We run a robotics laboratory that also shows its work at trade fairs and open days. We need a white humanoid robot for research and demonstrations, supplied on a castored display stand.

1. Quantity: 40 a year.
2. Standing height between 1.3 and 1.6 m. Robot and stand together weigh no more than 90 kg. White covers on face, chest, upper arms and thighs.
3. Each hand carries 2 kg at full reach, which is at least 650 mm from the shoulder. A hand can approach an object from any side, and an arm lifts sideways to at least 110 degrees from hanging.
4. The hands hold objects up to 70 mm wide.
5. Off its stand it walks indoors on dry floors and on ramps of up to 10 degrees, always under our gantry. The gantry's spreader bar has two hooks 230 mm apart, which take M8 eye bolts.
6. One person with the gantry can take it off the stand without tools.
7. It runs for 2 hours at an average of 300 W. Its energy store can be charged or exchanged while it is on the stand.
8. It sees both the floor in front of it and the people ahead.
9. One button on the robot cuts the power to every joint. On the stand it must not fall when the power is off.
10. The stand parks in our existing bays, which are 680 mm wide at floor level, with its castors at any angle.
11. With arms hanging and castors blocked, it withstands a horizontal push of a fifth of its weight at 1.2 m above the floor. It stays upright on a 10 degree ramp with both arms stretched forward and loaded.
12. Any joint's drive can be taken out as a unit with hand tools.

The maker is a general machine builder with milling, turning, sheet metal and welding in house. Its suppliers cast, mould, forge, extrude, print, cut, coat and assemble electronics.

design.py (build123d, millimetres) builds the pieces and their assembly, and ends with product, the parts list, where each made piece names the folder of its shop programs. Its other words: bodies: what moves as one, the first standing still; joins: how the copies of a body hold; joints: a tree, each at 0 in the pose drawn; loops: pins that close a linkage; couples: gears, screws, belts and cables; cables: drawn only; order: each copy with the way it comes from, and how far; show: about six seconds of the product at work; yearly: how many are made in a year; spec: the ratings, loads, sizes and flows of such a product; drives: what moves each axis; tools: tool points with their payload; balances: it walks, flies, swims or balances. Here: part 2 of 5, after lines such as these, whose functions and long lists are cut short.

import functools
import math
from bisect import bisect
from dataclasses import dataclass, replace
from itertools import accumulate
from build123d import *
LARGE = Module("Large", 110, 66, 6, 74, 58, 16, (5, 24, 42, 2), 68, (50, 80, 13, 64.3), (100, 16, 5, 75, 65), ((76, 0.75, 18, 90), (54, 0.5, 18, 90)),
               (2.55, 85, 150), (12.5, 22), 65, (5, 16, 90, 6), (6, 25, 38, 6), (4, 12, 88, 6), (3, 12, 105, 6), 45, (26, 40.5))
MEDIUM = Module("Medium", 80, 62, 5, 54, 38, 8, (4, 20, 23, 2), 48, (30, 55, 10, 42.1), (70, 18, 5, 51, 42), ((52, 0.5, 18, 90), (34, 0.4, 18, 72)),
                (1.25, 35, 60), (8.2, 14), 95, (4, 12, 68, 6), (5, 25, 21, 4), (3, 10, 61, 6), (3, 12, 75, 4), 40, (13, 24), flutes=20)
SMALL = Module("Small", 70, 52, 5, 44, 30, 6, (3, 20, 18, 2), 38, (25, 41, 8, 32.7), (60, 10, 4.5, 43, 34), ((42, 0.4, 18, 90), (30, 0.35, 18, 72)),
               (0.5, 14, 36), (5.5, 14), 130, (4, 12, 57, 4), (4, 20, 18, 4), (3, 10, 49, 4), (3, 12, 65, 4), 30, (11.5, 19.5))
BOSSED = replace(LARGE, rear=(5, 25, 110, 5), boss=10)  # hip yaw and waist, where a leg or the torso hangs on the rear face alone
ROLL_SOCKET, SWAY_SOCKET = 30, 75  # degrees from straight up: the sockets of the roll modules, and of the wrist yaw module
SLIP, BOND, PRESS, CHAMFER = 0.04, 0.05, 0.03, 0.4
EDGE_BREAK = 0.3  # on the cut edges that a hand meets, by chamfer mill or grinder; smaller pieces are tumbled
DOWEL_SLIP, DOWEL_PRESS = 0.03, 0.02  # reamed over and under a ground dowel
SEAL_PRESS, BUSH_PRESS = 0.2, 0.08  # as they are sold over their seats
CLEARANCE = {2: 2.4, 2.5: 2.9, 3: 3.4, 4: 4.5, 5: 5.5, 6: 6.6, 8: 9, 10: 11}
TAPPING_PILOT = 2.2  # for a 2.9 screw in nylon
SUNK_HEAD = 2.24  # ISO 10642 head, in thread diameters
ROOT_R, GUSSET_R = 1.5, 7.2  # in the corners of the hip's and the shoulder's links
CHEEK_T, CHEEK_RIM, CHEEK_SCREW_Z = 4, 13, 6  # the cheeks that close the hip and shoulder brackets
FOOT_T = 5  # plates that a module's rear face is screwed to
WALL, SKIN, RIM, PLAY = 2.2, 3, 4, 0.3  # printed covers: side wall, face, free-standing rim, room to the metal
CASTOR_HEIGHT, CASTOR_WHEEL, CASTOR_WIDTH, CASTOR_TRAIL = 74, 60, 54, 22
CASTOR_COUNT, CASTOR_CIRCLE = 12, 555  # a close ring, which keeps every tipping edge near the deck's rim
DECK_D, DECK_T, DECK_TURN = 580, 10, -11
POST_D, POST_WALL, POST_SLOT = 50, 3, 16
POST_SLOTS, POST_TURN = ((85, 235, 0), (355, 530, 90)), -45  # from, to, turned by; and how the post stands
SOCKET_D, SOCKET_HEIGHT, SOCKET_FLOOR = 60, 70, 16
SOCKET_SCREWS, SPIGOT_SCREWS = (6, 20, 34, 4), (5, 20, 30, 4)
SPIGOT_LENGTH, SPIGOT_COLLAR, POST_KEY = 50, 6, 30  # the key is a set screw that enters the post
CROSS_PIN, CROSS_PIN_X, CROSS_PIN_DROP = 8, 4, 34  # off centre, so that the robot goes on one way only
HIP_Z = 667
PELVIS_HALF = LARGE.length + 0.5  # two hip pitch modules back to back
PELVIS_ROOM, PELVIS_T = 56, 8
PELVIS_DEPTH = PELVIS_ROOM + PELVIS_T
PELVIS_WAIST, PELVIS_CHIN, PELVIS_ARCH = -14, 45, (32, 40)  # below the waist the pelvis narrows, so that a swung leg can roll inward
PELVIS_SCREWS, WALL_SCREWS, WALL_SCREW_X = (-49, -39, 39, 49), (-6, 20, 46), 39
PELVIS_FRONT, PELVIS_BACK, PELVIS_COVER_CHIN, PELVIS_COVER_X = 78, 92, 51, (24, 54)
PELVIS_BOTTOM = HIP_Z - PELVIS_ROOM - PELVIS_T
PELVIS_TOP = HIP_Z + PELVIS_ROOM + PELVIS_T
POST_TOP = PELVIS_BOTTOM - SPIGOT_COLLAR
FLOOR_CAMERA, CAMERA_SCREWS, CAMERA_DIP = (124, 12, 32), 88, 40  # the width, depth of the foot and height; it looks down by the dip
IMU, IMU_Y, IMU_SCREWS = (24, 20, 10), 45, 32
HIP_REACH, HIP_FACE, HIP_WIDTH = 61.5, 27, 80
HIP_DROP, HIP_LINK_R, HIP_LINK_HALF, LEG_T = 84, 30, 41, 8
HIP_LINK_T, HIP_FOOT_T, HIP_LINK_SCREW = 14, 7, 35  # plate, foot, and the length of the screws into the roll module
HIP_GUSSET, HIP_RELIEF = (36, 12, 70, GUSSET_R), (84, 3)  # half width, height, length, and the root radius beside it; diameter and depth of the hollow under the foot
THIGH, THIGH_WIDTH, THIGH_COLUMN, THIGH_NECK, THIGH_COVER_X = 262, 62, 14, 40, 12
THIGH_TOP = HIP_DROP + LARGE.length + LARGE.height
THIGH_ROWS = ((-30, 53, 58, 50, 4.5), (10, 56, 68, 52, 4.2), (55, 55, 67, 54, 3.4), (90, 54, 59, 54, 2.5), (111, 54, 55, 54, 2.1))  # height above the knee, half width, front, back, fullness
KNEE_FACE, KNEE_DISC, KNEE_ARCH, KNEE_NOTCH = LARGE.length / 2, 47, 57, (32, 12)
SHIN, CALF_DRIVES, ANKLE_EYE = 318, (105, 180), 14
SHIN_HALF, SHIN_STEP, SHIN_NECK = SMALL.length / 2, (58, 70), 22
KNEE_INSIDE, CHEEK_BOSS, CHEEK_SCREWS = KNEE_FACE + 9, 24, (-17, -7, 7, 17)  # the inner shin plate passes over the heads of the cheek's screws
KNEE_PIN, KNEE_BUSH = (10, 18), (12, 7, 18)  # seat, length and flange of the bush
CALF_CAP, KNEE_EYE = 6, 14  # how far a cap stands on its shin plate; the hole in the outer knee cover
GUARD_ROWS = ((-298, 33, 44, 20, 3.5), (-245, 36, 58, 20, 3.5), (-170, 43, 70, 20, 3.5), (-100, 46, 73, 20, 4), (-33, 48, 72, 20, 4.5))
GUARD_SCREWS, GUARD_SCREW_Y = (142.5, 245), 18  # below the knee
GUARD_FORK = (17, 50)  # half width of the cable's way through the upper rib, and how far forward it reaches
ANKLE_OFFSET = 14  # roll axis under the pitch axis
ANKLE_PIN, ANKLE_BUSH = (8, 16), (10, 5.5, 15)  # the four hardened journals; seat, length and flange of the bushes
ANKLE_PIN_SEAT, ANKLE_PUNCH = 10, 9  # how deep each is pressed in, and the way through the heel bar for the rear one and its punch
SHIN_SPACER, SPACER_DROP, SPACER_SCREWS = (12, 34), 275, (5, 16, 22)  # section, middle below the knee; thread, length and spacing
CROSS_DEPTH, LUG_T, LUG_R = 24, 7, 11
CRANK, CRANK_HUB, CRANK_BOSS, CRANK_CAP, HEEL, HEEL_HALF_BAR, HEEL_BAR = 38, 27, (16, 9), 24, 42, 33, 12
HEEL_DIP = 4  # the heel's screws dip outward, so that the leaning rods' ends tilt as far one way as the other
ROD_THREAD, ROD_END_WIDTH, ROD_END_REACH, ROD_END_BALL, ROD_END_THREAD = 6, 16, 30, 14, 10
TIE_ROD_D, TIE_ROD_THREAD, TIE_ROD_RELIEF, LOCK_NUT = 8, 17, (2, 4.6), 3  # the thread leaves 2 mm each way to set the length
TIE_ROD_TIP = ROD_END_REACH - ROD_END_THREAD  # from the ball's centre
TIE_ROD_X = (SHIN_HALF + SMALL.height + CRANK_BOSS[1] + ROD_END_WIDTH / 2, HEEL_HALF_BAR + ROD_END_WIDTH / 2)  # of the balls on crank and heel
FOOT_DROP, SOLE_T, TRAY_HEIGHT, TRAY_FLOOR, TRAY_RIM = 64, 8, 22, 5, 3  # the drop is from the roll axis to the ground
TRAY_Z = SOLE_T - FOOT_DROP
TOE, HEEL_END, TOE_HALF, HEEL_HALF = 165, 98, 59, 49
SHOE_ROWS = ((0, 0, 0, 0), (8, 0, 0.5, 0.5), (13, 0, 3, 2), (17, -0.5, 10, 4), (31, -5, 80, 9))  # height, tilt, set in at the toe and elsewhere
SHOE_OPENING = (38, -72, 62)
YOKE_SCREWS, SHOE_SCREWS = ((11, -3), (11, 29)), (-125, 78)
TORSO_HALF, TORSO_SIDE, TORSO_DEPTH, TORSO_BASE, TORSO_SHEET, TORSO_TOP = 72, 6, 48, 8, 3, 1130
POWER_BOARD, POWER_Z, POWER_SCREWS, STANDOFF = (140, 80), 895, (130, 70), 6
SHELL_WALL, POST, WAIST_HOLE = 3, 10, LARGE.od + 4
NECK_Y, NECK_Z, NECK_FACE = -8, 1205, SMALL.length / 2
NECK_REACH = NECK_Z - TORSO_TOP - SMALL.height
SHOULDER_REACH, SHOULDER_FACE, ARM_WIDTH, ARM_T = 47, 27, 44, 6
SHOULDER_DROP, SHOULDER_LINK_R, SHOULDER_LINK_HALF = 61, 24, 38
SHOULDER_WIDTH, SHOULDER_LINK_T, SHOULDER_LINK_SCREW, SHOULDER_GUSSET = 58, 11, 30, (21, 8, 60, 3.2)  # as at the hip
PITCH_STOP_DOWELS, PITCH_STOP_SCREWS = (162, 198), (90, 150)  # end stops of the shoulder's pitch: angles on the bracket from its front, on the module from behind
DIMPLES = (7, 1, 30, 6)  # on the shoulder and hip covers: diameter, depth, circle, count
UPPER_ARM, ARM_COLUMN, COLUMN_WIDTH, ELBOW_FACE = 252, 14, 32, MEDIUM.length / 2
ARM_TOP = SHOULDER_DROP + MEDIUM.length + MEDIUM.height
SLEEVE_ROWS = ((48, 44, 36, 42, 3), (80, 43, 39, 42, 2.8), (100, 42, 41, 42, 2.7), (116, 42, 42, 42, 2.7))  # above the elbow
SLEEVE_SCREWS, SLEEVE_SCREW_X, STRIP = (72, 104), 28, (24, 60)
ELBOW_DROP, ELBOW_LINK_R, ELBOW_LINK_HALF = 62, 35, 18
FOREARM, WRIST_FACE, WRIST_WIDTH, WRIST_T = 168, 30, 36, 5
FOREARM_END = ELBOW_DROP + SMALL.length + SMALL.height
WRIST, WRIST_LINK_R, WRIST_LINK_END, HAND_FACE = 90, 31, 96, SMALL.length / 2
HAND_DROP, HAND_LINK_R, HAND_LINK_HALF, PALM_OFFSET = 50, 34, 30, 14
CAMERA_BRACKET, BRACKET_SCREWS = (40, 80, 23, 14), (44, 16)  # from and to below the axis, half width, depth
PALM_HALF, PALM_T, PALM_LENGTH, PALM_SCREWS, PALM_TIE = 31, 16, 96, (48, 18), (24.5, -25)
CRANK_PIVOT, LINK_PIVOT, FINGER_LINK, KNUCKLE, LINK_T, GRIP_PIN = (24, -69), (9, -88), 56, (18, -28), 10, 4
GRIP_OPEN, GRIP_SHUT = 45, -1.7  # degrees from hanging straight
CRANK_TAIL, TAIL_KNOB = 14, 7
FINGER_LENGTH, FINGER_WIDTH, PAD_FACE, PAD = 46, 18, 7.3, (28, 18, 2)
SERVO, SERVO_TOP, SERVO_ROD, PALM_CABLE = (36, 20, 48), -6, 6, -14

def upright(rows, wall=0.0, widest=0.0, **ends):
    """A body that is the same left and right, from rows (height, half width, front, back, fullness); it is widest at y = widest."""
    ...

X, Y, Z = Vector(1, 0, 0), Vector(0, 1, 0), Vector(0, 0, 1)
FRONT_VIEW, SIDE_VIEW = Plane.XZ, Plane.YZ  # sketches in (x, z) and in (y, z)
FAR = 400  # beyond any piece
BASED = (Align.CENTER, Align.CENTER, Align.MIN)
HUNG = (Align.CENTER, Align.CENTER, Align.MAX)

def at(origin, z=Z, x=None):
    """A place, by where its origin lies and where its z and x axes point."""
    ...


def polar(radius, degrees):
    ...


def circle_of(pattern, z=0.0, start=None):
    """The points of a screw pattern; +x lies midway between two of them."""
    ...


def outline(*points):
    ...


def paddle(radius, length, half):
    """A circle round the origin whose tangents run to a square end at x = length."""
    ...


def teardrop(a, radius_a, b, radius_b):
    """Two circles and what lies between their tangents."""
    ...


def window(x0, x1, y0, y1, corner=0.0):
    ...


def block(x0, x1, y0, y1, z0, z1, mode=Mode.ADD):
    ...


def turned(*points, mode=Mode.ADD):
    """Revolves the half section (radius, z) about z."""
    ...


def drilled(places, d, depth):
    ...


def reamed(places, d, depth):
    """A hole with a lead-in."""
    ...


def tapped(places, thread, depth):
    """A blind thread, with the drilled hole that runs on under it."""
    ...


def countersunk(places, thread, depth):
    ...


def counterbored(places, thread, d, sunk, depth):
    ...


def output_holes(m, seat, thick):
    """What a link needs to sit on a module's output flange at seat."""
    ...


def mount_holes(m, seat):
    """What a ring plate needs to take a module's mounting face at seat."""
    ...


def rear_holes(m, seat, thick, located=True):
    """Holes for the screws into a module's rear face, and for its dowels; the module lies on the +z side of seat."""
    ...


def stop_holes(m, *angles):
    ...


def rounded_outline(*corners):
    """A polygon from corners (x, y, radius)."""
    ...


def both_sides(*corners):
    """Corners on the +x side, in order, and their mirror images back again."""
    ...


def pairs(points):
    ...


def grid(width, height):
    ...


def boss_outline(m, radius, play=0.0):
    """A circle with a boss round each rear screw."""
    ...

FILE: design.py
def make_dowel(d, length):
    with BuildPart() as part:
        turned((0, 0), (d / 2 - 0.15, 0), (d / 2, 0.5), (d / 2, length - 0.5), (d / 2 - 0.15, length), (0, length))
    return part.part


def make_bush(pin, seat, length, flange):
    with BuildPart() as part:
        turned((pin / 2 + 0.02, 1), (flange / 2, 1), (flange / 2, 0), ((seat + BUSH_PRESS) / 2, 0), ((seat + BUSH_PRESS) / 2, 1 - length), (pin / 2 + 0.02, 1 - length))
    return part.part


def make_lock_pin():
    """With its T handle and button, and the two balls that stand out behind the post."""
    with BuildPart() as part:
        turned((0, -POST_D - 8), (CROSS_PIN / 2 - 1.2, -POST_D - 8), (CROSS_PIN / 2, -POST_D - 6.8), (CROSS_PIN / 2, 0), (6, 0), (6, 2.5), (4, 2.5), (4, 21.5), (0, 21.5))
        with BuildSketch(Plane.XY.offset(2.5)):
            SlotOverall(40, 15)
        extrude(amount=15)
        with Locations(*((side * 3.25, 0, -POST_D - 1.5) for side in (1, -1))):
            Sphere(1.5)
    return part.part


def make_nut(thread, flats, height):
    with BuildPart() as part:
        with BuildSketch():
            RegularPolygon(flats / 2, 6, major_radius=False)
            Circle(thread / 2, mode=Mode.SUBTRACT)
        extrude(amount=height)
    return part.part


def make_tapping_screw():
    with BuildPart() as part:
        turned((0, -13), (0.3, -13), (1.45, -10.7), (1.45, 0), (2.75, 0), (2.75, 1.4), (1.8, 2.4), (0, 2.4))
        for turn in (0, 90):
            with Locations(Location((0, 0, 2.4), turn)):
                Box(3, 0.7, 2.6, mode=Mode.SUBTRACT)
    return part.part


def make_set_screw(thread, length):
    with BuildPart() as part:
        turned((0, 0), (thread / 2, 0), (thread / 2, 1 - length), (thread / 2 - 1, -length), (0, -length))
        with BuildSketch():
            RegularPolygon(thread / 4, 6, major_radius=False)
        extrude(amount=-length / 2, mode=Mode.SUBTRACT)
    return part.part


def make_standoff():
    """Tapped above, with a stud below."""
    with BuildPart() as part:
        add(make_nut(3, 5.5, STANDOFF))
        Cylinder(1.5, 1, align=BASED)
        Cylinder(1.5, TORSO_SHEET, align=HUNG)
    return part.part


# ---- Links of arms, legs and neck. Each stands on an output face at z = 0, with its dowels on the x axis ----


def ring_seat(reach, face):
    return at((face, 0, reach), X, -Z)


def corner_bracket(before, after, reach, face, width, thick):
    """A flange on one module's output, and at a right angle to it the ring plate of the next."""
    seat = ring_seat(reach, face)
    with BuildPart() as part:
        extrude(paddle(width / 2, face + after.plate, width / 2), thick)
        extrude(seat * paddle(after.od / 2, reach, width / 2), after.plate)
        output_holes(before, Location(), thick)
        mount_holes(after, seat)
    return part.part


def rib_screws(m, width, x):
    """Through a cheek into the ends of its bracket's two ribs."""
    return [at((x, side * (width / 2 - m.mount[0]), CHEEK_SCREW_Z), -X) for side in (1, -1)]


def ribbed_bracket(m, reach, face, width, thick):
    """A corner bracket whose flange runs back under the next module as a channel. With that module and a cheek on its rear it makes a closed box."""
    seat, inside, top = ring_seat(reach, face), math.ceil((m.output[2] + SUNK_HEAD * m.output[0]) / 2 + GUSSET_R), thick + GUSSET_R + 1.2
    with BuildPart() as part:
        extrude(SIDE_VIEW.offset(face) * rounded_outline(*both_sides((width / 2, 0, 0), (width / 2, top, 0), (inside, top, 1), (inside, thick, GUSSET_R))), m.length, dir=-X)
        block(face, face + m.plate, -width / 2, width / 2, 0, reach)
        fillet([e for e in part.edges() if abs(e.center().X - face) < 0.01 and abs(e.center().Y) < width / 2 - 1 and 1 < e.center().Z < reach - 1], ROOT_R)
        extrude(seat * paddle(m.od / 2, reach, width / 2), m.plate)
        output_holes(m, Location(), thick)
        mount_holes(m, seat)
        tapped(rib_screws(m, width, face - m.length), m.mount[0], m.mount[1] - CHEEK_T + 1.5)
    return part.part


def roll_turn(side):
    """A roll module in its ring plate: its socket points up and outward."""
    return Rot(0, 0, -side * (90 + ROLL_SOCKET))


def bracket_cheek(m, reach, width):
    """A ring on the roll module's rear screws, behind x = 0. It is turned over for the right side."""
    seat, radius = ring_seat(reach, 0), m.od / 2 + 1
    with BuildPart() as part:
        with BuildSketch(Plane(seat)) as plan:
            add(paddle(radius, reach - 1, width / 2 - 1))
            fillet(plan.vertices().group_by(Axis.X)[-1], 5)
            Circle(radius - CHEEK_RIM, mode=Mode.SUBTRACT)
        extrude(amount=-CHEEK_T)
        rear_holes(m, seat * roll_turn(1), CHEEK_T, False)
        drilled(rib_screws(m, width, -CHEEK_T), CLEARANCE[m.mount[0]], CHEEK_T)
    return part.part


def column_frame(before, after, reach, face, width, thick, column, neck, back, corner):
    """A corner bracket whose ring plate hangs on a column; its flange reaches so far back from its middle."""
    seat, outside = ring_seat(reach, face), face + after.plate
    with BuildPart() as part:
        extrude(rounded_outline((outside - column, -width / 2, 0), (outside - column, width / 2, 0), (-back, width / 2, corner), (-back, -width / 2, corner)), thick, dir=Z)
        block(outside - column, outside, -neck / 2, neck / 2, 0, reach - after.od / 2 - 1)
        with BuildSketch(Plane(seat)) as ring:
            Circle(after.od / 2)
            add(window(0, reach, -neck / 2, neck / 2))
            fillet([v for v in ring.vertices() if 0 < v.X < after.od / 2 and abs(v.Y) > 1], 11)
        extrude(amount=after.plate)
        output_holes(before, Location(), thick)
        mount_holes(after, seat)
    return part.part


def make_hip_bracket():
    return ribbed_bracket(LARGE, HIP_REACH, HIP_FACE, HIP_WIDTH, LARGE.plate)


def make_shoulder_bracket():
    with BuildPart() as part:
        add(ribbed_bracket(MEDIUM, SHOULDER_REACH, SHOULDER_FACE, SHOULDER_WIDTH, ARM_T))
        stop_holes(MEDIUM, *PITCH_STOP_DOWELS)
    return part.part


def make_hip_cheek():
    return bracket_cheek(LARGE, HIP_REACH, HIP_WIDTH)


def make_shoulder_cheek():
    return bracket_cheek(MEDIUM, SHOULDER_REACH, SHOULDER_WIDTH)


def make_wrist_bracket():
    with BuildPart() as part:
        add(corner_bracket(SMALL, SMALL, FOREARM - FOREARM_END, WRIST_FACE, WRIST_WIDTH, WRIST_T))
        stop_holes(SMALL, 0)
    return part.part


def make_neck_bracket():
    return corner_bracket(SMALL, SMALL, NECK_REACH, NECK_FACE, WRIST_WIDTH, WRIST_T)


def thigh_cover_seats():
    return [at((x, side * THIGH_WIDTH / 2, LEG_T / 2), side * Y) for x in (-THIGH_COVER_X, THIGH_COVER_X) for side in (1, -1)]


def cheek_screws(x):
    return [at((x, y, LEG_T / 2), -X) for y in CHEEK_SCREWS]


def make_thigh_frame():
    with BuildPart() as part:
        add(column_frame(LARGE, LARGE, THIGH - THIGH_TOP, KNEE_FACE, THIGH_WIDTH, LEG_T, THIGH_COLUMN, THIGH_NECK, KNEE_FACE, 8))
        tapped(thigh_cover_seats(), 3, 6)
        tapped(cheek_screws(-KNEE_FACE), 4, 8.5)
    return part.part


CHEEK_SEAT = ring_seat(THIGH - THIGH_TOP, -KNEE_FACE)


def make_knee_cheek():
    """The inner arm of the thigh's fork: from the thigh frame's flange to the rear of the knee module, with a bored boss for the pin that the inner shin plate turns on."""
    radius, boss = LARGE.od / 2 + 1, KNEE_INSIDE - KNEE_FACE - 1.2
    with BuildPart() as part:
        with BuildSketch(Plane(CHEEK_SEAT)) as plan:
            Circle(radius)
            add(window(0, THIGH - THIGH_TOP, -SHIN_NECK, SHIN_NECK, 3))
            fillet([v for v in plan.vertices() if SHIN_NECK < v.X < radius and abs(v.Y) > 1], 10)
        extrude(amount=-FOOT_T)
        with Locations(CHEEK_SEAT):
            Cylinder(CHEEK_BOSS / 2, boss, align=HUNG)
        rear_holes(LARGE, CHEEK_SEAT, FOOT_T)
        reamed([CHEEK_SEAT], KNEE_PIN[0] - PRESS, boss)
        drilled(cheek_screws(-KNEE_FACE - FOOT_T), CLEARANCE[4], FOOT_T)
    return part.part


def make_upper_arm_frame():
    reach = UPPER_ARM - ARM_TOP
    with BuildPart() as part:
        add(column_frame(MEDIUM, MEDIUM, reach, ELBOW_FACE, ARM_WIDTH, ARM_T, ARM_COLUMN, COLUMN_WIDTH, ARM_WIDTH / 2, 11))
        stop_holes(MEDIUM, 0)
        tapped([at((SLEEVE_SCREW_X, side * COLUMN_WIDTH / 2, reach - z), side * Y) for z in SLEEVE_SCREWS for side in (1, -1)], 3, 9)
    return part.part


def foot_seat(drop, offset):
    """Where the next module's rear face lies on a hanger; its x points away from the hanger's plate."""
    return at((drop, 0, -offset), X, -Z)


def cover_points(radius, drop):
    return [(radius + 8, 0), (drop - 20, 0)] if drop > 70 else [(drop - 20, 9), (drop - 20, -9)]


def hanger(before, after, drop, offset, radius, half, thick, foot=FOOT_T, turn=0, gusset=None):
    """A plate on one module's output, whose foot takes the rear face of the next, turned by so many degrees. A gusset fills the corner under the first module."""
    seat, top = foot_seat(drop, offset), drop - foot
    with BuildPart() as part:
        extrude(paddle(radius, top, half), thick)
        if gusset:
            extrude(paddle(radius, top, half), -gusset[3])
            extrude(FRONT_VIEW * window(-FAR, top, -FAR, 0, gusset[3]), FAR, both=True, mode=Mode.SUBTRACT)
        with BuildSketch(Plane(seat)):
            add(boss_outline(after, after.od / 2 + 1))
            add(window(-offset - thick, 0, -half, half))
            for side in (1, -1):  # no wider than the plate where the two meet
                add(window(-FAR, -offset, side * half, side * FAR), mode=Mode.SUBTRACT)
        extrude(amount=-foot)
        if gusset:
            wide, tall, length, _ = gusset
            start = top - tall - GUSSET_R
            extrude(FRONT_VIEW * rounded_outline((top - tall, 0, GUSSET_R), (start, 0, 0), (start, 1, 0), (top, 1, 0), (top, -length, 0)), wide, both=True)
        output_holes(before, Location(), thick)
        rear_holes(after, seat * Rot(0, 0, turn), foot)
        screws = [(*p, thick) for p in cover_points(radius, drop)]
        tapped(screws, 3, 6.5) if gusset else drilled(screws, 3, thick)
    return part.part


HIP_LINK = (LARGE, BOSSED, HIP_DROP, HIP_FACE + LARGE.height, HIP_LINK_R, HIP_LINK_HALF, HIP_LINK_T, HIP_FOOT_T)
SHOULDER_LINK = (MEDIUM, MEDIUM, SHOULDER_DROP, SHOULDER_FACE + MEDIUM.height, SHOULDER_LINK_R, SHOULDER_LINK_HALF, SHOULDER_LINK_T, FOOT_T)
FOREARM_LINK = (MEDIUM, SMALL, ELBOW_DROP, ELBOW_FACE + MEDIUM.height, ELBOW_LINK_R, ELBOW_LINK_HALF, ARM_T)


def make_hip_link():
    """Its foot bears on the rim of the yaw module only."""
    with BuildPart() as part:
        add(hanger(*HIP_LINK, gusset=HIP_GUSSET))
        drilled([foot_seat(*HIP_LINK[2:4])], *HIP_RELIEF)
        for side in (1, -1):  # a flat at each end of the root radius
            edges = side * (HIP_LINK_HALF - 1.5), side * FAR
            block(0, HIP_DROP, *edges, 0, FAR, Mode.SUBTRACT)
            block(0, HIP_DROP - HIP_FOOT_T, *edges, -FAR, 0, Mode.SUBTRACT)
    return part.part


def make_shoulder_link():
    return hanger(*SHOULDER_LINK, gusset=SHOULDER_GUSSET)


def make_forearm_link():
    return hanger(*FOREARM_LINK, turn=90)


def plate_cover(outside, inside, thick, screws, edge=2):
    """A lid with a rounded edge whose skirt hides the plate's rim."""
    with BuildPart() as part:
        extrude(Pos(0, 0, 0.5) * outside, thick + SKIN - 0.5)
        fillet(part.edges().group_by(Axis.Z)[-1], edge)
        extrude(inside, thick, mode=Mode.SUBTRACT)
        countersunk([(*p, thick + SKIN) for p in screws], 3, SKIN)
    return part.part


def hanger_cover(after, drop, offset, radius, half, thick, foot_t, below=3, edge=3):
    """The white front of a hanger, with a rim round its foot that swells over a module's bosses. It goes on from the front."""
    foot, skirt, seat = after.od / 2 + 1 + PLAY, WALL + PLAY, Plane(foot_seat(drop, offset))
    front, top, bosses = offset + thick, foot_t + after.rear[0] + 0.5, [p[:2] for p in circle_of(after.rear) if after.boss and p[0] < 0]
    with BuildPart() as part:
        add(plate_cover(paddle(radius + skirt, drop - foot_t, half + skirt), paddle(radius + PLAY, drop - foot_t + 0.01, half + PLAY), thick, cover_points(radius, drop), edge))
        with BuildSketch(seat.offset(below)):
            Circle(foot + RIM)
            add(window(0, foot / 2, -foot - RIM, foot + RIM))
            add(window(-front - SKIN, 0, -half - PLAY - RIM, half + PLAY + RIM, edge))
            for point in bosses:
                with Locations(point):
                    Circle(after.boss / 2 + skirt)
            add(window(foot / 2, FAR, -FAR, FAR), mode=Mode.SUBTRACT)
        extrude(amount=-below - top - WALL)
        with BuildSketch(seat.offset(below)):
            add(window(0, FAR, -foot, foot))
            add(boss_outline(after, foot, PLAY))
            for x, y in bosses:
                add(teardrop((x, y), after.boss / 2 + PLAY, (10, y), after.boss / 2 + PLAY))
        extrude(amount=-below - top, mode=Mode.SUBTRACT)
        block(drop - top - WALL, drop + 3, -half - PLAY, half + PLAY, -FAR, thick, Mode.SUBTRACT)
        drilled(circle_of(DIMPLES, thick + SKIN), *DIMPLES[:2])
    return part.part


def make_hip_cover():
    """Its rim dips at the sides, to pass under the pelvis when the leg rolls inward."""
    inner, outer = HIP_LINK_HALF + PLAY + WALL, LARGE.od / 2 + 7
    with BuildPart() as part:
        add(hanger_cover(*HIP_LINK[1:], below=13, edge=5))
        block(0, FAR, -outer, outer, -FAR, -HIP_LINK[3], Mode.SUBTRACT)
        block(0, HIP_DROP - HIP_FOOT_T, -outer, outer, -FAR, 0.5, Mode.SUBTRACT)
        for side in (1, -1):
            extrude(outline((0, side * inner), (HIP_DROP - 4, side * inner), (HIP_DROP + 2, side * outer), (0, side * outer)), FAR, both=True, mode=Mode.SUBTRACT)
    return part.part


def make_shoulder_cover():
    return hanger_cover(*SHOULDER_LINK[1:])


def make_forearm_cover():
    """A disc on the elbow, and a block beside the forearm's module."""
    skirt = WALL + PLAY
    with BuildPart() as part:
        add(plate_cover(paddle(ELBOW_LINK_R + skirt, ELBOW_DROP - FOOT_T, ELBOW_LINK_HALF + skirt), paddle(ELBOW_LINK_R + PLAY, ELBOW_DROP - FOOT_T + 0.01, ELBOW_LINK_HALF + PLAY), ARM_T, cover_points(ELBOW_LINK_R, ELBOW_DROP)))
        block(ELBOW_DROP - FOOT_T - 3, ELBOW_DROP + 3, -ELBOW_LINK_HALF + 4, ELBOW_LINK_HALF - 4, ARM_T, ARM_T + SKIN - 0.6)
        extrude(Pos(0, 0, -1) * window(ELBOW_DROP + 1, ELBOW_DROP + 28, -ELBOW_LINK_HALF - skirt, ELBOW_LINK_HALF + skirt, 4), 1 + ARM_T + SKIN)
        chamfer(part.faces().filter_by(Axis.Z).group_by(Axis.Z)[-1].sort_by(Axis.X)[-1].edges(), 0.5)
    return part.part


WRIST_SEAT = at((WRIST, HAND_FACE, -WRIST_FACE - SMALL.height), Y, -X) * Rot(0, 0, -SWAY_SOCKET)
WRIST_COVER_SCREWS = ((36, 0), (76, 0))


def make_wrist_link():
    """From the wrist pitch output to the ring plate of the wrist yaw module."""
    offset = WRIST_FACE + SMALL.height
    with BuildPart() as part:
        extrude(paddle(WRIST_LINK_R, WRIST_LINK_END, WRIST_LINK_R), WRIST_T)
        with BuildSketch(Plane(at(WRIST_SEAT.position, Y, Z))):
            Circle(SMALL.od / 2)
            add(rounded_outline((0, -SMALL.od / 2, 0), (offset, -SMALL.od / 2, 9.5), (offset, -50, 0), (offset + WRIST_T, -50, 0), (offset + WRIST_T, WRIST_LINK_END - WRIST, 0), (*polar(SMALL.od / 2, 42), 0), (0, 0, 0)))
        extrude(amount=SMALL.plate)
        output_holes(SMALL, Location(), WRIST_T)
        mount_holes(SMALL, WRIST_SEAT)
        drilled([(*p, WRIST_T) for p in WRIST_COVER_SCREWS], 3, WRIST_T)
    return part.part


def make_wrist_cover():
    with BuildPart() as part:
        with BuildSketch(Plane.XY.offset(WRIST_T)) as plan:
            add(paddle(WRIST_LINK_R + 0.5, WRIST_LINK_END + 1, WRIST_LINK_R + 0.5))
            fillet(plan.vertices().group_by(Axis.X)[-1], 7)
        extrude(amount=2 * SKIN - 1)
        fillet(part.edges().group_by(Axis.Z)[-1], 3.5)
        countersunk([(*p, WRIST_T + 2 * SKIN - 1) for p in WRIST_COVER_SCREWS], 3, 2 * SKIN)
    return part.part


PALM_SEAT = at((HAND_DROP, PALM_OFFSET, -HAND_FACE - SMALL.height), -X, Z)
CAP_SCREWS = ((0, 19), (0, -19))


def make_hand_link():
    offset = HAND_FACE + SMALL.height
    with BuildPart() as part:
        extrude(paddle(HAND_LINK_R, HAND_DROP - FOOT_T, HAND_LINK_HALF), WRIST_T)
        with BuildSketch(Plane(foot_seat(HAND_DROP, 0))):
            add(rounded_outline((-WRIST_T, -HAND_LINK_HALF, 0), (offset + PALM_HALF, -HAND_LINK_HALF, 20), (offset + PALM_HALF, HAND_LINK_HALF, 3), (-WRIST_T, HAND_LINK_HALF, 0)))
        extrude(amount=-FOOT_T)
        output_holes(SMALL, Location(), WRIST_T)
        drilled([PALM_SEAT * Pos(x, y, FOOT_T) for x, y in grid(*PALM_SCREWS)], CLEARANCE[3], FOOT_T)
        drilled([(*p, WRIST_T) for p in (*CAP_SCREWS, *((BRACKET_SCREWS[0] - 3, side * BRACKET_SCREWS[1]) for side in (1, -1)))], 3, WRIST_T)
    return part.part


def disc_cap(radius, point=0):
    """Hides the screws of a small module's output. With a point, it is drawn out so far along x."""
    with BuildPart() as part:
        with BuildSketch(Plane.XY.offset(WRIST_T)):
            add(teardrop((0, 0), radius, (point - 8, 0), 8)) if point else Circle(radius)
        extrude(amount=SKIN)
        fillet(part.edges().group_by(Axis.Z)[-1], 2)
        countersunk([(*p, WRIST_T + SKIN) for p in CAP_SCREWS], 3, SKIN)
    return part.part


def make_wrist_cap():
    return disc_cap(HAND_LINK_R - 3)


def make_crank_cap():
    return disc_cap(CRANK_CAP, CRANK - CRANK_BOSS[0] / 2 - 0.5)


def make_camera_bracket():
    """An open frame beside the gripper, for a wrist camera."""
    start, end, half, depth = CAMERA_BRACKET
    with BuildPart() as part:
        extrude(Pos(0, 0, WRIST_T) * window(start - 4, end, -half, half, 3), depth)
        extrude(window(start + 14, end - 6, -half + 6, -2, 3), WRIST_T + depth, mode=Mode.SUBTRACT)
        extrude(Pos(0, 0, WRIST_T + SKIN) * window(start + 8, end - 4, 2, half - 4, 2), depth, mode=Mode.SUBTRACT)
        counterbored([(BRACKET_SCREWS[0] - 3, side * BRACKET_SCREWS[1], WRIST_T + depth) for side in (1, -1)], 3, 6.5, depth - SKIN, depth)
    return part.part


def sleeve_half(side):
    """Half of the upper arm's cover, about the elbow's axis; side is 1 in front. Posts both ways let one piece fit either arm."""
    outer = upright(SLEEVE_ROWS, side=side)
    with BuildPart() as part:
        add(outer - upright(SLEEVE_ROWS, WALL, side=side))
        for x in (SLEEVE_SCREW_X, -SLEEVE_SCREW_X):
            for z in SLEEVE_SCREWS:
                add(at((x, -side * COLUMN_WIDTH / 2, z), -side * Y) * Solid.make_cylinder(POST / 2, 30) & upright(SLEEVE_ROWS, WALL / 2, side=side))
                counterbored([at((x, -side * (COLUMN_WIDTH / 2 + 30), z), -side * Y)], 3, 6.2, 30 - SKIN, 30)
    return part.part


def make_front_sleeve():
    """It has an arch for the bent forearm, and a strip that rises over the yaw module."""
    top, front = SLEEVE_ROWS[-1][0], SLEEVE_ROWS[-1][2]
    with BuildPart() as part:
        add(sleeve_half(1))
        extrude(FRONT_VIEW * window(-27, 27, 0, 70, 12), FAR, mode=Mode.SUBTRACT)
        extrude(FRONT_VIEW.offset(front - 1.5) * window(-STRIP[0] / 2, STRIP[0] / 2, top - 8, top + STRIP[1], 4), WALL + 0.3)
    return part.part


def make_rear_sleeve():
    with BuildPart() as part:
        add(sleeve_half(-1))
        extrude(FRONT_VIEW * window(-35, 35, 0, 63, 8), -FAR, mode=Mode.SUBTRACT)  # cable way
    return part.part

def make_thigh_cover():
    """About the knee's axis. It is open behind, where the calf folds into it."""
    screw_z = THIGH - THIGH_TOP - LEG_T / 2
    with BuildPart() as part:
        add(upright(THIGH_ROWS) - upright(THIGH_ROWS, WALL))
        for x in (THIGH_COVER_X, -THIGH_COVER_X):
            add(at((x, -THIGH_WIDTH / 2, screw_z), -Y) * Solid.make_cylinder(POST / 2, 40) & upright(THIGH_ROWS, WALL / 2))
            counterbored([at((x, -THIGH_WIDTH / 2 - 40, screw_z), -Y)], 3, 6.2, 40 - SKIN, 40)
        with BuildSketch(SIDE_VIEW):
            Circle(KNEE_ARCH)
            add(outline((-40, -40), (-40, 0), (-12, 50), (22, 88), (22, 130), (100, 130), (100, -40)))
        extrude(amount=FAR, both=True, mode=Mode.SUBTRACT)
        extrude(FRONT_VIEW * window(-KNEE_NOTCH[0], KNEE_NOTCH[0], -60, KNEE_NOTCH[1], 2), FAR, mode=Mode.SUBTRACT)
    return part.part


# ---- Shin and foot. The shin's pieces lie about the knee's axis, with +x the outer side ----


def calf_seat(k, side):
    """The mounting face of an ankle module that faces that side; its socket lies in front, under the shin guard."""
    return at((side * SHIN_HALF, 0, -CALF_DRIVES[k]), side * X, -Y)


def calf_outline():
    with BuildSketch(mode=Mode.PRIVATE) as sketch:
        add(teardrop((0, -CALF_DRIVES[1]), SMALL.od / 2 + 1, (0, -SHIN), ANKLE_EYE))
        add(teardrop((0, -CALF_DRIVES[0]), SMALL.od / 2 + 1, (0, -CALF_DRIVES[1]), SMALL.od / 2 + 1))
    return sketch.sketch


def spacer_screws(x):
    return [at((x, 0, way * SPACER_SCREWS[2] / 2 - SPACER_DROP), x * X) for way in (1, -1)]


def make_shin_spacer():
    """Ties the two shin plates together just above the ankle, so that they share a side force and the fork can't open."""
    with BuildPart() as part:
        with Locations((0, 0, -SPACER_DROP)):
            Box(2 * SHIN_HALF, *SHIN_SPACER)
        tapped(spacer_screws(SHIN_HALF) + spacer_screws(-SHIN_HALF), SPACER_SCREWS[0], SPACER_SCREWS[1] - FOOT_T + 1.5)
    return part.part


def shin_holes(side, k):
    """A shin plate takes the front of ankle module k, the rear of the other, the spacer and the ankle's bush."""
    inside, outside = side * SHIN_HALF, side * (SHIN_HALF + FOOT_T)
    mount_holes(SMALL, calf_seat(k, side))
    rear_holes(SMALL, calf_seat(1 - k, -side) * Pos(0, 0, -SMALL.length), FOOT_T, False)
    reamed([at((inside, 0, -SHIN), -side * X)], ANKLE_BUSH[0], FOOT_T)
    countersunk(spacer_screws(outside), SPACER_SCREWS[0], FOOT_T)
    drilled([at((outside, -GUARD_SCREW_Y, -z), side * X) for z in GUARD_SCREWS], CLEARANCE[3], FOOT_T)
    drilled([at((outside, GUARD_SCREW_Y, -z), side * X) for z in GUARD_SCREWS], CLEARANCE[3], FOOT_T)  # for the other leg
    drilled([at((outside, 0, -CALF_DRIVES[1 - k] + z), side * X) for z, _ in CALF_CAP_SCREWS], 3, FOOT_T)


KNEE_SEAT = at((KNEE_FACE + LARGE.height, 0, 0), X, -Z)
IDLER_SEAT = at((-KNEE_INSIDE, 0, 0), -X, -Z)
KNEE_COVER_SCREWS, CALF_CAP_SCREWS = ((36, 0), (-36, 0)), ((14, 0), (-14, 0))


def shin_plate(side, k, seat):
    """Above the calf it steps out to its seat at the knee. The step's corners are cut back for the rod end."""
    inside, knee, (top, bottom) = side * SHIN_HALF, seat.position.X, SHIN_STEP
    with BuildPart() as part:
        with BuildSketch(SIDE_VIEW.offset(inside)) as plan:
            add(calf_outline())
            add(paddle(KNEE_DISC, top, SHIN_NECK), rotation=-90)
            add(Location((0, -CALF_DRIVES[0]), 90) * paddle(SMALL.od / 2 + 1, CALF_DRIVES[0] - top, SHIN_NECK))
            fillet([v for v in plan.vertices() if abs(v.Y + top) < 0.01], 10)
        extrude(amount=knee + side * LEG_T - inside)
        block(0, knee, -FAR, FAR, -top, FAR, Mode.SUBTRACT)
        extrude(SIDE_VIEW.offset(inside + side * FOOT_T) * outline(*both_sides((8, -bottom), (28, 10 - bottom), (FAR, 10 - bottom), (FAR, -FAR))), FAR, dir=side * X, mode=Mode.SUBTRACT)
        shin_holes(side, k)
        drilled([seat * Pos(*p, LEG_T) for p in KNEE_COVER_SCREWS], 3, LEG_T)
    return part.part


def make_outer_shin_plate():
    with BuildPart() as part:
        add(shin_plate(1, 0, KNEE_SEAT))
        output_holes(LARGE, KNEE_SEAT, LEG_T)
    return part.part


def make_inner_shin_plate():
    """It turns on the cheek's pin, so that both sides of the knee carry the robot."""
    with BuildPart() as part:
        add(shin_plate(-1, 1, IDLER_SEAT))
        reamed([IDLER_SEAT * Rot(180, 0, 0)], KNEE_BUSH[0], LEG_T)
    return part.part


def knee_cover(eye, depth):
    """Its skirt ends above the shin plate's step."""
    skirt = WALL + PLAY
    with BuildPart() as part:
        add(plate_cover(paddle(KNEE_DISC + skirt, SHIN_STEP[0], SHIN_NECK + skirt + PLAY), paddle(KNEE_DISC + PLAY, SHIN_STEP[0] + 0.01, SHIN_NECK + 2 * PLAY), LEG_T, KNEE_COVER_SCREWS))
        block(SHIN_STEP[0] - 6, FAR, -FAR, FAR, 0, LEG_T, Mode.SUBTRACT)
        drilled([at((0, 0, LEG_T), -Z)], eye, depth)
    return part.part


def make_outer_knee_cover():
    return knee_cover(KNEE_EYE, SKIN)


def make_inner_knee_cover():
    return knee_cover(KNEE_PIN[0] + 2, SKIN / 2)


def make_calf_cap():
    """Stands on a shin plate over the rear of an ankle module, clear of its screw heads; x runs down the shin."""
    with BuildPart() as part:
        Cylinder(SMALL.od / 2 - 1, CALF_CAP, align=BASED)
        fillet(part.edges().sort_by(Axis.Z)[-1], 1.5)
        drilled(circle_of(SMALL.rear, 3.5), 7, 3.5)
        countersunk([(*p, CALF_CAP) for p in CALF_CAP_SCREWS], 3, CALF_CAP)
    return part.part


def make_shin_guard():
    """Two ribs reach back between the shin plates and are screwed to both. The upper one is a fork, which slides over the plugged bus."""
    with BuildPart() as part:
        add(upright(GUARD_ROWS, side=1) - upright(GUARD_ROWS, WALL, side=1))
        with BuildSketch(SIDE_VIEW):
            Circle(KNEE_ARCH + 1)
            add(outline((-37, 0), (-37, -205), (-30, -250), (-22, -310), (40, -310), (40, 0)))
        extrude(amount=FAR, both=True, mode=Mode.SUBTRACT)
        for z in GUARD_SCREWS:
            add(Pos(0, -GUARD_SCREW_Y - 40, -z) * Solid.make_box(2 * SHIN_HALF, 80, 3, Plane((-SHIN_HALF, -40, -1.5))) & upright(GUARD_ROWS, WALL / 2, side=1))
            with Locations(at((0, -GUARD_SCREW_Y, -z), X)):
                Cylinder(4, 2 * SHIN_HALF)
            drilled([at((side * SHIN_HALF, -GUARD_SCREW_Y, -z), side * X) for side in (1, -1)], TAPPING_PILOT, 10)
        extrude(Pos(0, 0, -GUARD_SCREWS[0]) * window(-GUARD_FORK[0], GUARD_FORK[0], -GUARD_FORK[1], 0, 5), 5, both=True, mode=Mode.SUBTRACT)
    return part.part


def make_ankle_crank():
    boss, tall = CRANK_BOSS
    with BuildPart() as part:
        extrude(teardrop((0, 0), CRANK_HUB, (CRANK, 0), boss / 2 + 0.5), FOOT_T)
        with Locations((CRANK, 0, 0)):
            Cylinder(boss / 2, tall, align=BASED)
        output_holes(SMALL, Location(), FOOT_T)
        drilled([(CRANK, 0, tall)], ROD_THREAD, tall)
        drilled([(*p, FOOT_T) for p in CAP_SCREWS], 3, FOOT_T)
    return part.part


def tie_rod_length(k):
    """Between the balls' centres."""
    return math.hypot(SHIN - CALF_DRIVES[k], HEEL - CRANK, TIE_ROD_X[0] - TIE_ROD_X[1])


def tie_rod(k):
    crest, (relief, root), shoulder = ROD_THREAD / 2, TIE_ROD_RELIEF, TIE_ROD_TIP + TIE_ROD_THREAD
    end = [(0, TIE_ROD_TIP), (crest - 0.6, TIE_ROD_TIP), (crest, TIE_ROD_TIP + 0.6), (crest, shoulder - relief), (root / 2, shoulder - relief), (root / 2, shoulder), (TIE_ROD_D / 2, shoulder)]
    with BuildPart() as part:
        turned(*end, *((r, tie_rod_length(k) - z) for r, z in reversed(end)))
    return part.part


def make_long_tie_rod():
    return tie_rod(0)


def make_short_tie_rod():
    return tie_rod(1)


def make_rod_end_eye():
    """Its bore runs along x and its shank along +z."""
    with BuildPart() as part:
        Cylinder(10, 6.75, rotation=(0, 90, 0))
        with Locations((0, 0, ROD_END_REACH)):
            Cylinder(5, ROD_END_REACH - 12, align=HUNG)
            Cylinder(3.3, ROD_END_REACH - 8, align=HUNG)
        drilled([(0, 0, ROD_END_REACH)], ROD_THREAD, ROD_END_THREAD + 2)
        Sphere(ROD_END_BALL / 2 + 0.03, mode=Mode.SUBTRACT)
    return part.part


def make_rod_end_ball():
    """Necked, so that it tilts 25 degrees, and flared to a broad face at each end; its bore runs along z."""
    face = ROD_END_WIDTH / 2
    with BuildPart() as part:
        Sphere(ROD_END_BALL / 2)
        turned((0, face), (6, face), (6, face - 0.6), (4, face - 2), (4, 2 - face), (6, 0.6 - face), (6, -face), (0, -face))
        Hole(ROD_THREAD / 2)
    return part.part


CROSS_HALF = SHIN_HALF - 1.1
JOURNALS = [*(at((0, side * CROSS_DEPTH / 2, 0), side * Y) for side in (1, -1)), *(at((side * CROSS_HALF, 0, ANKLE_OFFSET), side * X) for side in (1, -1))]


def make_ankle_cross():
    """About the roll axis. Two bores, each reamed through; a short journal is pressed into each end, by a punch with a depth stop."""
    half = CROSS_HALF
    with BuildPart() as part:
        extrude(FRONT_VIEW * rounded_outline(*both_sides((9, -9, 6), (9, ANKLE_OFFSET - 9, 5.5), (half, ANKLE_OFFSET - 9, 0), (half, ANKLE_OFFSET + 9, 0))), CROSS_DEPTH / 2, both=True)
        reamed(JOURNALS[:2], ANKLE_PIN[0] - DOWEL_PRESS, CROSS_DEPTH / 2)
        reamed(JOURNALS[2:], ANKLE_PIN[0] - DOWEL_PRESS, half)
    return part.part


LUG_Y = CROSS_DEPTH / 2 + 1.1


def heel_ball(side):
    """Where a rod end's ball lies on the yoke; z runs outward along its screw."""
    return at((side * TIE_ROD_X[1], HEEL, ANKLE_OFFSET), (side * X).rotate(Axis.Y, side * HEEL_DIP), -side * Y)


def make_ankle_yoke():
    """Two lugs for the roll journals, and the heel bar for the tie rods."""
    floor, heel_end = TRAY_Z + TRAY_FLOOR, HEEL + HEEL_BAR / 2
    seats = [heel_ball(side) * Pos(0, 0, -ROD_END_WIDTH / 2) for side in (1, -1)]
    low, high = ((seats[0] * Pos(0, y)).position for y in (7, -6))  # edges of the bar's end
    with BuildPart() as part:
        with BuildSketch(Plane(at((0, 0, 0), Y, -Z))):
            add(paddle(LUG_R, -floor - 10, 17))
        extrude(amount=LUG_Y + LUG_T, both=True)
        block(-17, 17, -LUG_Y, LUG_Y, floor, LUG_R, Mode.SUBTRACT)
        block(-17, 17, -LUG_Y - LUG_T, heel_end, floor, floor + 10)
        extrude(FRONT_VIEW.offset(-heel_end) * rounded_outline(*both_sides((17, floor, 0), (17, -14, 11), (low.X, low.Z, 0), (high.X, high.Z, 0))), HEEL_BAR, dir=-Y)
        drilled([at((0, -LUG_Y - LUG_T, 0), -Y)], ANKLE_BUSH[0], 2 * (LUG_Y + LUG_T))
        drilled([at((0, heel_end, 0), Y)], ANKLE_PUNCH, HEEL_BAR)
        tapped(seats, ROD_THREAD, 11)
        drilled([(*p, floor + 10) for p in pairs(YOKE_SCREWS)], 5, 10)
    return part.part


def foot_plan(inset=0.0, toe_inset=None):
    toe = TOE - (inset if toe_inset is None else toe_inset)
    return rounded_outline(*both_sides((TOE_HALF - inset, -toe, 50 - inset), (HEEL_HALF - inset, HEEL_END - inset, 36 - inset)))


def make_foot_tray():
    with BuildPart() as part:
        extrude(Pos(0, 0, TRAY_Z) * foot_plan(1), TRAY_HEIGHT, dir=Z)
        extrude(Pos(0, 0, TRAY_Z + TRAY_FLOOR) * foot_plan(1 + TRAY_RIM), TRAY_HEIGHT, dir=Z, mode=Mode.SUBTRACT)
        countersunk([at((*p, TRAY_Z), -Z) for p in pairs(YOKE_SCREWS)], 5, TRAY_FLOOR)
        counterbored([at((0, y, TRAY_Z), -Z) for y in SHOE_SCREWS], 3, 6.5, 3, TRAY_FLOOR)
    return part.part


def make_sole():
    with BuildPart() as part:
        extrude(foot_plan(2), SOLE_T, dir=Z)
        drilled([(*p, SOLE_T) for p in pairs(YOKE_SCREWS)], 12, SOLE_T)  # to reach the screws above it
        drilled([(0, y, SOLE_T) for y in SHOE_SCREWS], 9, SOLE_T)
    return part.part


def shoe_form(wall):
    top = len(SHOE_ROWS) - 1
    sections = [Pos(0, 0, TRAY_Z + TRAY_HEIGHT + z - wall * (k > 1) - (k == 0) * bool(wall)) * Rot(tilt, 0, 0) * foot_plan(side + wall, toe + wall * (1 + (k == top))) for k, (z, tilt, toe, side) in enumerate(SHOE_ROWS)]
    return Solid.make_loft([s.face().outer_wire() for s in sections], ruled=True)


def make_shoe():
    half, front, back = SHOE_OPENING
    with BuildPart() as part:
        add(shoe_form(0) - shoe_form(WALL + 0.6))
        extrude(window(-half, half, front, back, 8), FAR, both=True, mode=Mode.SUBTRACT)
        for y in SHOE_SCREWS:
            post = Pos(0, y, TRAY_Z + TRAY_FLOOR) * Solid.make_cylinder(POST / 2, 80)
            add(post & shoe_form(1.4))
            with Locations((0, y, TRAY_Z + TRAY_FLOOR)):
                Cylinder(POST / 2, TRAY_HEIGHT, align=BASED)
            drilled([at((0, y, TRAY_Z + TRAY_FLOOR), -Z)], TAPPING_PILOT, 12)
    return part.part


# ---- Gripper ----

GRIP_MID = (GRIP_OPEN + GRIP_SHUT) / 2
FINGER_PIN = (CRANK_PIVOT[0] - LINK_PIVOT[0], CRANK_PIVOT[1] - LINK_PIVOT[1])  # the crank's pin, from the link's


def yoke_height(angle):
    return CRANK_PIVOT[1] - CRANK_TAIL * math.sin(math.radians(angle - GRIP_MID))


def make_palm_half():
    """Two alike, face to face on y = 0, hold the servo and the four pivot pins."""
    servo_end, slot = SERVO_TOP - SERVO[2], LINK_T / 2 + PLAY
    with BuildPart() as part:
        extrude(FRONT_VIEW * rounded_outline(*both_sides((PALM_HALF, 0, 0), (PALM_HALF, -78, 10), (16, -PALM_LENGTH, 6))), PALM_T, dir=Y)
        extrude(FRONT_VIEW * window(-SERVO[0] / 2 - 0.1, SERVO[0] / 2 + 0.1, servo_end - 0.1, SERVO_TOP + 0.1, 2.9), SERVO[1] / 2, dir=Y, mode=Mode.SUBTRACT)
        block(-FAR, FAR, 0, slot, -FAR, servo_end + 2, Mode.SUBTRACT)
        drilled([at((x, slot, z), -Y) for x, z in pairs([CRANK_PIVOT, LINK_PIVOT])], GRIP_PIN + 0.03, 6.5)
        counterbored([at((PALM_TIE[0], PALM_T, PALM_TIE[1]), Y)], 3, 6.5, 4, PALM_T)
        tapped([at((-PALM_TIE[0], 0, PALM_TIE[1]), -Y)], 3, 9)
        tapped([(x, y, 0) for x, y in grid(*PALM_SCREWS) if y > 0], 3, 8)
        drilled([at((0, PALM_T, PALM_CABLE), Y)], 7, PALM_T)  # cable way
    return part.part


def make_gripper_crank():
    """About its pivot, hanging straight; the knob on its tail runs in the yoke."""
    knob, end = polar(CRANK_TAIL, 180 - GRIP_MID), (0, -FINGER_LINK)
    with BuildPart() as part:
        with BuildSketch():
            add(teardrop((0, 0), 5.5, KNUCKLE, 5.5))
            add(teardrop(KNUCKLE, 5.5, end, 5))
            add(teardrop((0, 0), 3, knob, 1.8))
            with Locations(knob):
                Circle(TAIL_KNOB / 2)
        extrude(amount=LINK_T / 2, both=True)
        drilled([(0, 0, LINK_T / 2), (*end, LINK_T / 2)], GRIP_PIN + 0.03, LINK_T)
    return part.part


def make_gripper_link():
    with BuildPart() as part:
        extrude(teardrop((0, 0), 4.5, (0, -FINGER_LINK), 4.5), LINK_T / 2, both=True)
        drilled([(0, y, LINK_T / 2) for y in (0, -FINGER_LINK)], GRIP_PIN + 0.03, LINK_T)
    return part.part


def make_gripper_finger():
    """About the link's pin; both links run in its slot."""
    inside = PAD[2] - PAD_FACE
    with BuildPart() as part:
        extrude(rounded_outline((inside, -FINGER_LENGTH, 0), (3, -FINGER_LENGTH, 3), (7, -20, 12), (FINGER_PIN[0] + 9, FINGER_PIN[1] - 2, 6), (FINGER_PIN[0] - 1, FINGER_PIN[1] + 9, 5), (inside, 3, 6)), FINGER_WIDTH / 2, both=True)
        block(-FAR, FAR, -7, FAR, -LINK_T / 2 - PLAY, LINK_T / 2 + PLAY, Mode.SUBTRACT)
        drilled([(0, 0, FINGER_WIDTH / 2), (*FINGER_PIN, FINGER_WIDTH / 2)], GRIP_PIN - PRESS, FINGER_WIDTH)
    return part.part


def make_finger_pad():
    with BuildPart() as part:
        Box(*PAD, align=BASED)
    return part.part


def make_gripper_yoke():
    """Screwed on the servo's rod."""
    slot = TAIL_KNOB + 0.1
    with BuildPart() as part:
        with BuildSketch():
            RectangleRounded(25, slot + 6, 1)
            for side in (1, -1):
                add(window(side * 6, side * 20, -slot / 2, slot / 2, 3.1), mode=Mode.SUBTRACT)
        extrude(amount=LINK_T / 2, both=True)
        drilled([at((0, slot / 2 + 3, 0), Y)], 4, slot + 6)
    return part.part


def make_servo_case():
    with BuildPart() as part:
        extrude(FRONT_VIEW * window(-SERVO[0] / 2, SERVO[0] / 2, SERVO_TOP - SERVO[2], SERVO_TOP, 3), SERVO[1] / 2, both=True)
        drilled([at((0, 0, SERVO_TOP - SERVO[2]), -Z)], SERVO_ROD + 0.1, 28.5)
    return part.part


def make_servo_rod():
    """About the yoke's middle."""
    shoulder = TAIL_KNOB / 2 + 3.05
    with BuildPart() as part:
        turned((0, -2), (2, -2), (2, shoulder), (SERVO_ROD / 2, shoulder), (SERVO_ROD / 2, 37.5), (0, 37.5))
    return part.part


# ---- Stand ----


def castor_seats():
    """Under the deck, with x pointing outward."""
    return [Rot(0, 0, DECK_TURN + k * 360 / CASTOR_COUNT) * Pos(CASTOR_CIRCLE / 2, 0, -DECK_T) for k in range(CASTOR_COUNT)]


def make_deck():
    with BuildPart() as part:
        Cylinder(DECK_D / 2, DECK_T, align=HUNG)
        chamfer(part.edges().filter_by(GeomType.CIRCLE), EDGE_BREAK)
        drilled([seat.position + DECK_T * Z for seat in castor_seats()], 8, DECK_T)
        drilled(circle_of(SOCKET_SCREWS), CLEARANCE[SOCKET_SCREWS[0]], DECK_T)
    return part.part


def post_clamp_seats():
    return [at((*polar(SOCKET_D / 2, angle), SOCKET_HEIGHT - 14), (*polar(1, angle), 0)) for angle in (0, 90)]


POST_KEY_SEAT = at((0, SOCKET_D / 2, POST_KEY), Y)


def make_post_socket():
    with BuildPart() as part:
        turned((0, 0), (SOCKET_D / 2, 0), (SOCKET_D / 2, SOCKET_HEIGHT - 1), (SOCKET_D / 2 - 1, SOCKET_HEIGHT), (POST_D / 2 + 1, SOCKET_HEIGHT), (POST_D / 2 + 0.15, SOCKET_HEIGHT - 0.85), (POST_D / 2 + 0.15, SOCKET_FLOOR), (0, SOCKET_FLOOR))
        drilled(circle_of(SOCKET_SCREWS, SOCKET_FLOOR), SOCKET_SCREWS[0], SOCKET_FLOOR)
        drilled([*post_clamp_seats(), POST_KEY_SEAT], 5, 8)
    return part.part


CROSS_PIN_SEAT = at((CROSS_PIN_X, POST_D / 2, -CROSS_PIN_DROP), Y, Z)  # from the underside of the pelvis


def make_post():
    with BuildPart() as part:
        with Locations((0, 0, SOCKET_FLOOR)):
            Cylinder(POST_D / 2, POST_TOP - SOCKET_FLOOR, align=BASED)
        drilled([(0, 0, POST_TOP)], POST_D - 2 * POST_WALL, POST_TOP)
        for start, end, turn in POST_SLOTS:
            extrude(Rot(0, 0, turn) * FRONT_VIEW.location * teardrop((0, start + POST_SLOT / 2), POST_SLOT / 2, (0, end - POST_SLOT / 2), POST_SLOT / 2), POST_D, both=True, mode=Mode.SUBTRACT)
        drilled([Rot(0, 0, -POST_TURN) * Pos(0, 0, PELVIS_BOTTOM) * CROSS_PIN_SEAT], CROSS_PIN + 0.1, POST_D)
        drilled([Rot(0, 0, -POST_TURN) * POST_KEY_SEAT], CLEARANCE[5], SOCKET_D / 4)
    return part.part


def make_stand_spigot():
    """Hangs under the pelvis and drops into the post."""
    plug = POST_D / 2 - POST_WALL - 0.15
    with BuildPart() as part:
        turned((0, 0), (POST_D / 2, 0), (POST_D / 2, -SPIGOT_COLLAR), (plug, -SPIGOT_COLLAR), (plug, 2 - SPIGOT_LENGTH), (plug - 2, -SPIGOT_LENGTH), (0, -SPIGOT_LENGTH))
        tapped(circle_of(SPIGOT_SCREWS), SPIGOT_SCREWS[0], 13.5)
        drilled([CROSS_PIN_SEAT], CROSS_PIN + 0.5, POST_D)
    return part.part


CASTOR_AXLE = (CASTOR_TRAIL, 0, CASTOR_WHEEL / 2 - CASTOR_HEIGHT)
CASTOR_HUB = 17


def make_castor_stem():
    with BuildPart() as part:
        with BuildSketch():
            RegularPolygon(8, 6, major_radius=False)
        extrude(amount=-3)
        turned((0, DECK_T + 2), (3, DECK_T + 2), (4, DECK_T + 1), (4, -30), (0, -30))
    return part.part


def make_castor_hood():
    with BuildPart() as part:
        with BuildSketch(FRONT_VIEW):
            with Locations((CASTOR_AXLE[0], CASTOR_AXLE[2])):
                Circle(CASTOR_WHEEL / 2 + 3)
                Rectangle(FAR, FAR, rotation=35, align=(Align.CENTER, Align.MAX), mode=Mode.SUBTRACT)
        extrude(amount=CASTOR_WIDTH / 2 - 0.5, both=True)
        with Locations((0, 0, -3.2)):
            Cylinder(CASTOR_HUB / 2, CASTOR_WHEEL / 2, align=HUNG)
        with Locations(at(CASTOR_AXLE, Y)):
            Cylinder(CASTOR_WHEEL * 0.3, CASTOR_HUB)
        drilled([at(Vector(CASTOR_AXLE) + side * CASTOR_HUB / 2 * Y, -side * Y) for side in (1, -1)], CASTOR_WHEEL + 2, CASTOR_WIDTH)
        with Locations(at(CASTOR_AXLE, Y)):
            Hole(3.1)
        drilled([(0, 0, 0)], 8.2, 30.2)
    return part.part


def make_castor_wheels():
    """Both wheels and their axle."""
    inside, outside, tread = CASTOR_HUB / 2 + 0.3, CASTOR_WIDTH / 2, CASTOR_WHEEL / 2
    half = [(0, outside), (7, outside), (7, outside - 1.5), (22, outside - 1.5), (22, outside), (tread - 2, outside), (tread, outside - 2), (tread, inside + 2), (tread - 2, inside), (3, inside)]
    with BuildPart() as part:
        turned(*half, *((r, -z) for r, z in reversed(half)))
    return part.part


# ---- Pelvis ----

PELVIS_LEVELS = (PELVIS_BOTTOM + PELVIS_T / 2, PELVIS_TOP - PELVIS_T / 2)
HIP_SEAT = at((PELVIS_HALF, 0, HIP_Z), X, Y)


WALL_Y = PELVIS_ROOM + PELVIS_T / 2
WALL_POINTS = pairs([(WALL_Y, HIP_Z + z) for z in WALL_SCREWS])
COVER_POINTS = pairs(zip(PELVIS_COVER_X, PELVIS_LEVELS))


def make_pelvis_side():
    """Below, it follows the hip module's rim, so that the hip link's foot passes under it at any pitch."""
    waist = HIP_Z + PELVIS_WAIST
    with BuildPart() as part:
        with BuildSketch(SIDE_VIEW.offset(PELVIS_HALF)) as plan:
            add(window(-PELVIS_DEPTH, PELVIS_DEPTH, waist, PELVIS_TOP, 4))
            with Locations((0, HIP_Z)):
                Circle(PELVIS_ROOM)
            fillet([v for v in plan.vertices() if abs(v.Y - waist) < 0.01 and abs(v.X) < PELVIS_ROOM], 6.2)
        extrude(amount=LARGE.plate)
        mount_holes(LARGE, HIP_SEAT)
        countersunk([at((PELVIS_HALF + LARGE.plate, y, PELVIS_LEVELS[1]), X) for y in PELVIS_SCREWS], 3, LARGE.plate)
        drilled([at((PELVIS_HALF + LARGE.plate, *p), X) for p in WALL_POINTS], CLEARANCE[4], LARGE.plate)
    return part.part


def make_pelvis_wall():
    """An arch between the two sides, in front and behind, that the top and the bottom are screwed to."""
    top, bottom, (half, crown) = HIP_Z + PELVIS_ROOM, HIP_Z - PELVIS_ROOM, PELVIS_ARCH
    with BuildPart() as part:
        with BuildSketch(FRONT_VIEW.offset(PELVIS_ROOM)):
            add(outline(*both_sides((PELVIS_HALF, top), (PELVIS_HALF, HIP_Z + PELVIS_WAIST), (PELVIS_CHIN, bottom))))
            add(window(-half, half, 0, HIP_Z + crown, 12), mode=Mode.SUBTRACT)
        extrude(amount=PELVIS_T)
        tapped([at((side * PELVIS_HALF, -WALL_Y, HIP_Z + z), side * X) for z in WALL_SCREWS for side in (1, -1)], 4, 11.5)
        tapped([at((side * WALL_SCREW_X, -WALL_Y, z), way * Z) for z, way in ((top, 1), (bottom, -1)) for side in (1, -1)], 4, 9.5)
    return part.part


def pelvis_plate(half, cover_x):
    """Lies on or under the two walls, about its own middle."""
    with BuildPart() as part:
        Box(2 * half, 2 * PELVIS_DEPTH, PELVIS_T)
        drilled([(*p, PELVIS_T / 2) for p in grid(2 * WALL_SCREW_X, 2 * WALL_Y)], CLEARANCE[4], PELVIS_T)
        tapped([at((x, side * PELVIS_DEPTH, 0), side * Y) for x in (cover_x, -cover_x) for side in (1, -1)], 3, 6.5)
    return part.part


def make_pelvis_top():
    seat = at((0, 0, PELVIS_T / 2), Z, Y)
    with BuildPart() as part:
        add(pelvis_plate(PELVIS_HALF, PELVIS_COVER_X[1]))
        tapped([at((side * PELVIS_HALF, y, 0), side * X) for y in PELVIS_SCREWS for side in (1, -1)], 3, 7)
        rear_holes(BOSSED, seat, PELVIS_T)
        countersunk([seat * at(p, -Z) for p in circle_of(BOSSED.rear, -PELVIS_T)], BOSSED.rear[0], PELVIS_T)
        Hole(38)
    return part.part


def make_pelvis_bottom():
    with BuildPart() as part:
        add(pelvis_plate(PELVIS_CHIN, PELVIS_COVER_X[0]))
        countersunk(circle_of(SPIGOT_SCREWS, PELVIS_T / 2), SPIGOT_SCREWS[0], PELVIS_T)
        drilled([(side * IMU_SCREWS / 2, IMU_Y, PELVIS_T / 2) for side in (1, -1)], 3, PELVIS_T)
    return part.part


def pelvis_cover(front):
    """A box that narrows downward, open below and toward the pelvis."""
    wide, waist, depth = PELVIS_HALF + 2, HIP_Z + 20, front - PELVIS_DEPTH
    with BuildPart() as part:
        with BuildSketch(FRONT_VIEW.offset(PELVIS_DEPTH)):
            add(outline(*both_sides((wide, PELVIS_TOP), (wide, waist), (PELVIS_COVER_CHIN, PELVIS_BOTTOM))))
        extrude(amount=depth, dir=-Y)
        fillet(part.edges().group_by(Axis.Y)[0], 2)
        with BuildSketch(FRONT_VIEW.offset(PELVIS_DEPTH)):
            add(outline(*both_sides((wide - SKIN, PELVIS_TOP - SKIN), (wide - SKIN, waist), (PELVIS_COVER_CHIN - SKIN, PELVIS_BOTTOM))))
        extrude(amount=depth - WALL, dir=-Y, mode=Mode.SUBTRACT)
        for x, z in COVER_POINTS:
            block(x - POST / 2, x + POST / 2, -PELVIS_DEPTH, WALL - front, max(z - 5, PELVIS_BOTTOM), min(z + 5, PELVIS_TOP))
            counterbored([at((x, -front, z), -Y)], 3, 6, depth - SKIN, depth)
    return part.part


CAMERA_Y = -PELVIS_DEPTH - 1 - FLOOR_CAMERA[1] / 2


def make_pelvis_front_cover():
    with BuildPart() as part:
        add(pelvis_cover(PELVIS_FRONT))
        drilled([(side * CAMERA_SCREWS / 2, CAMERA_Y, PELVIS_TOP) for side in (1, -1)], CLEARANCE[3], SKIN)
    return part.part
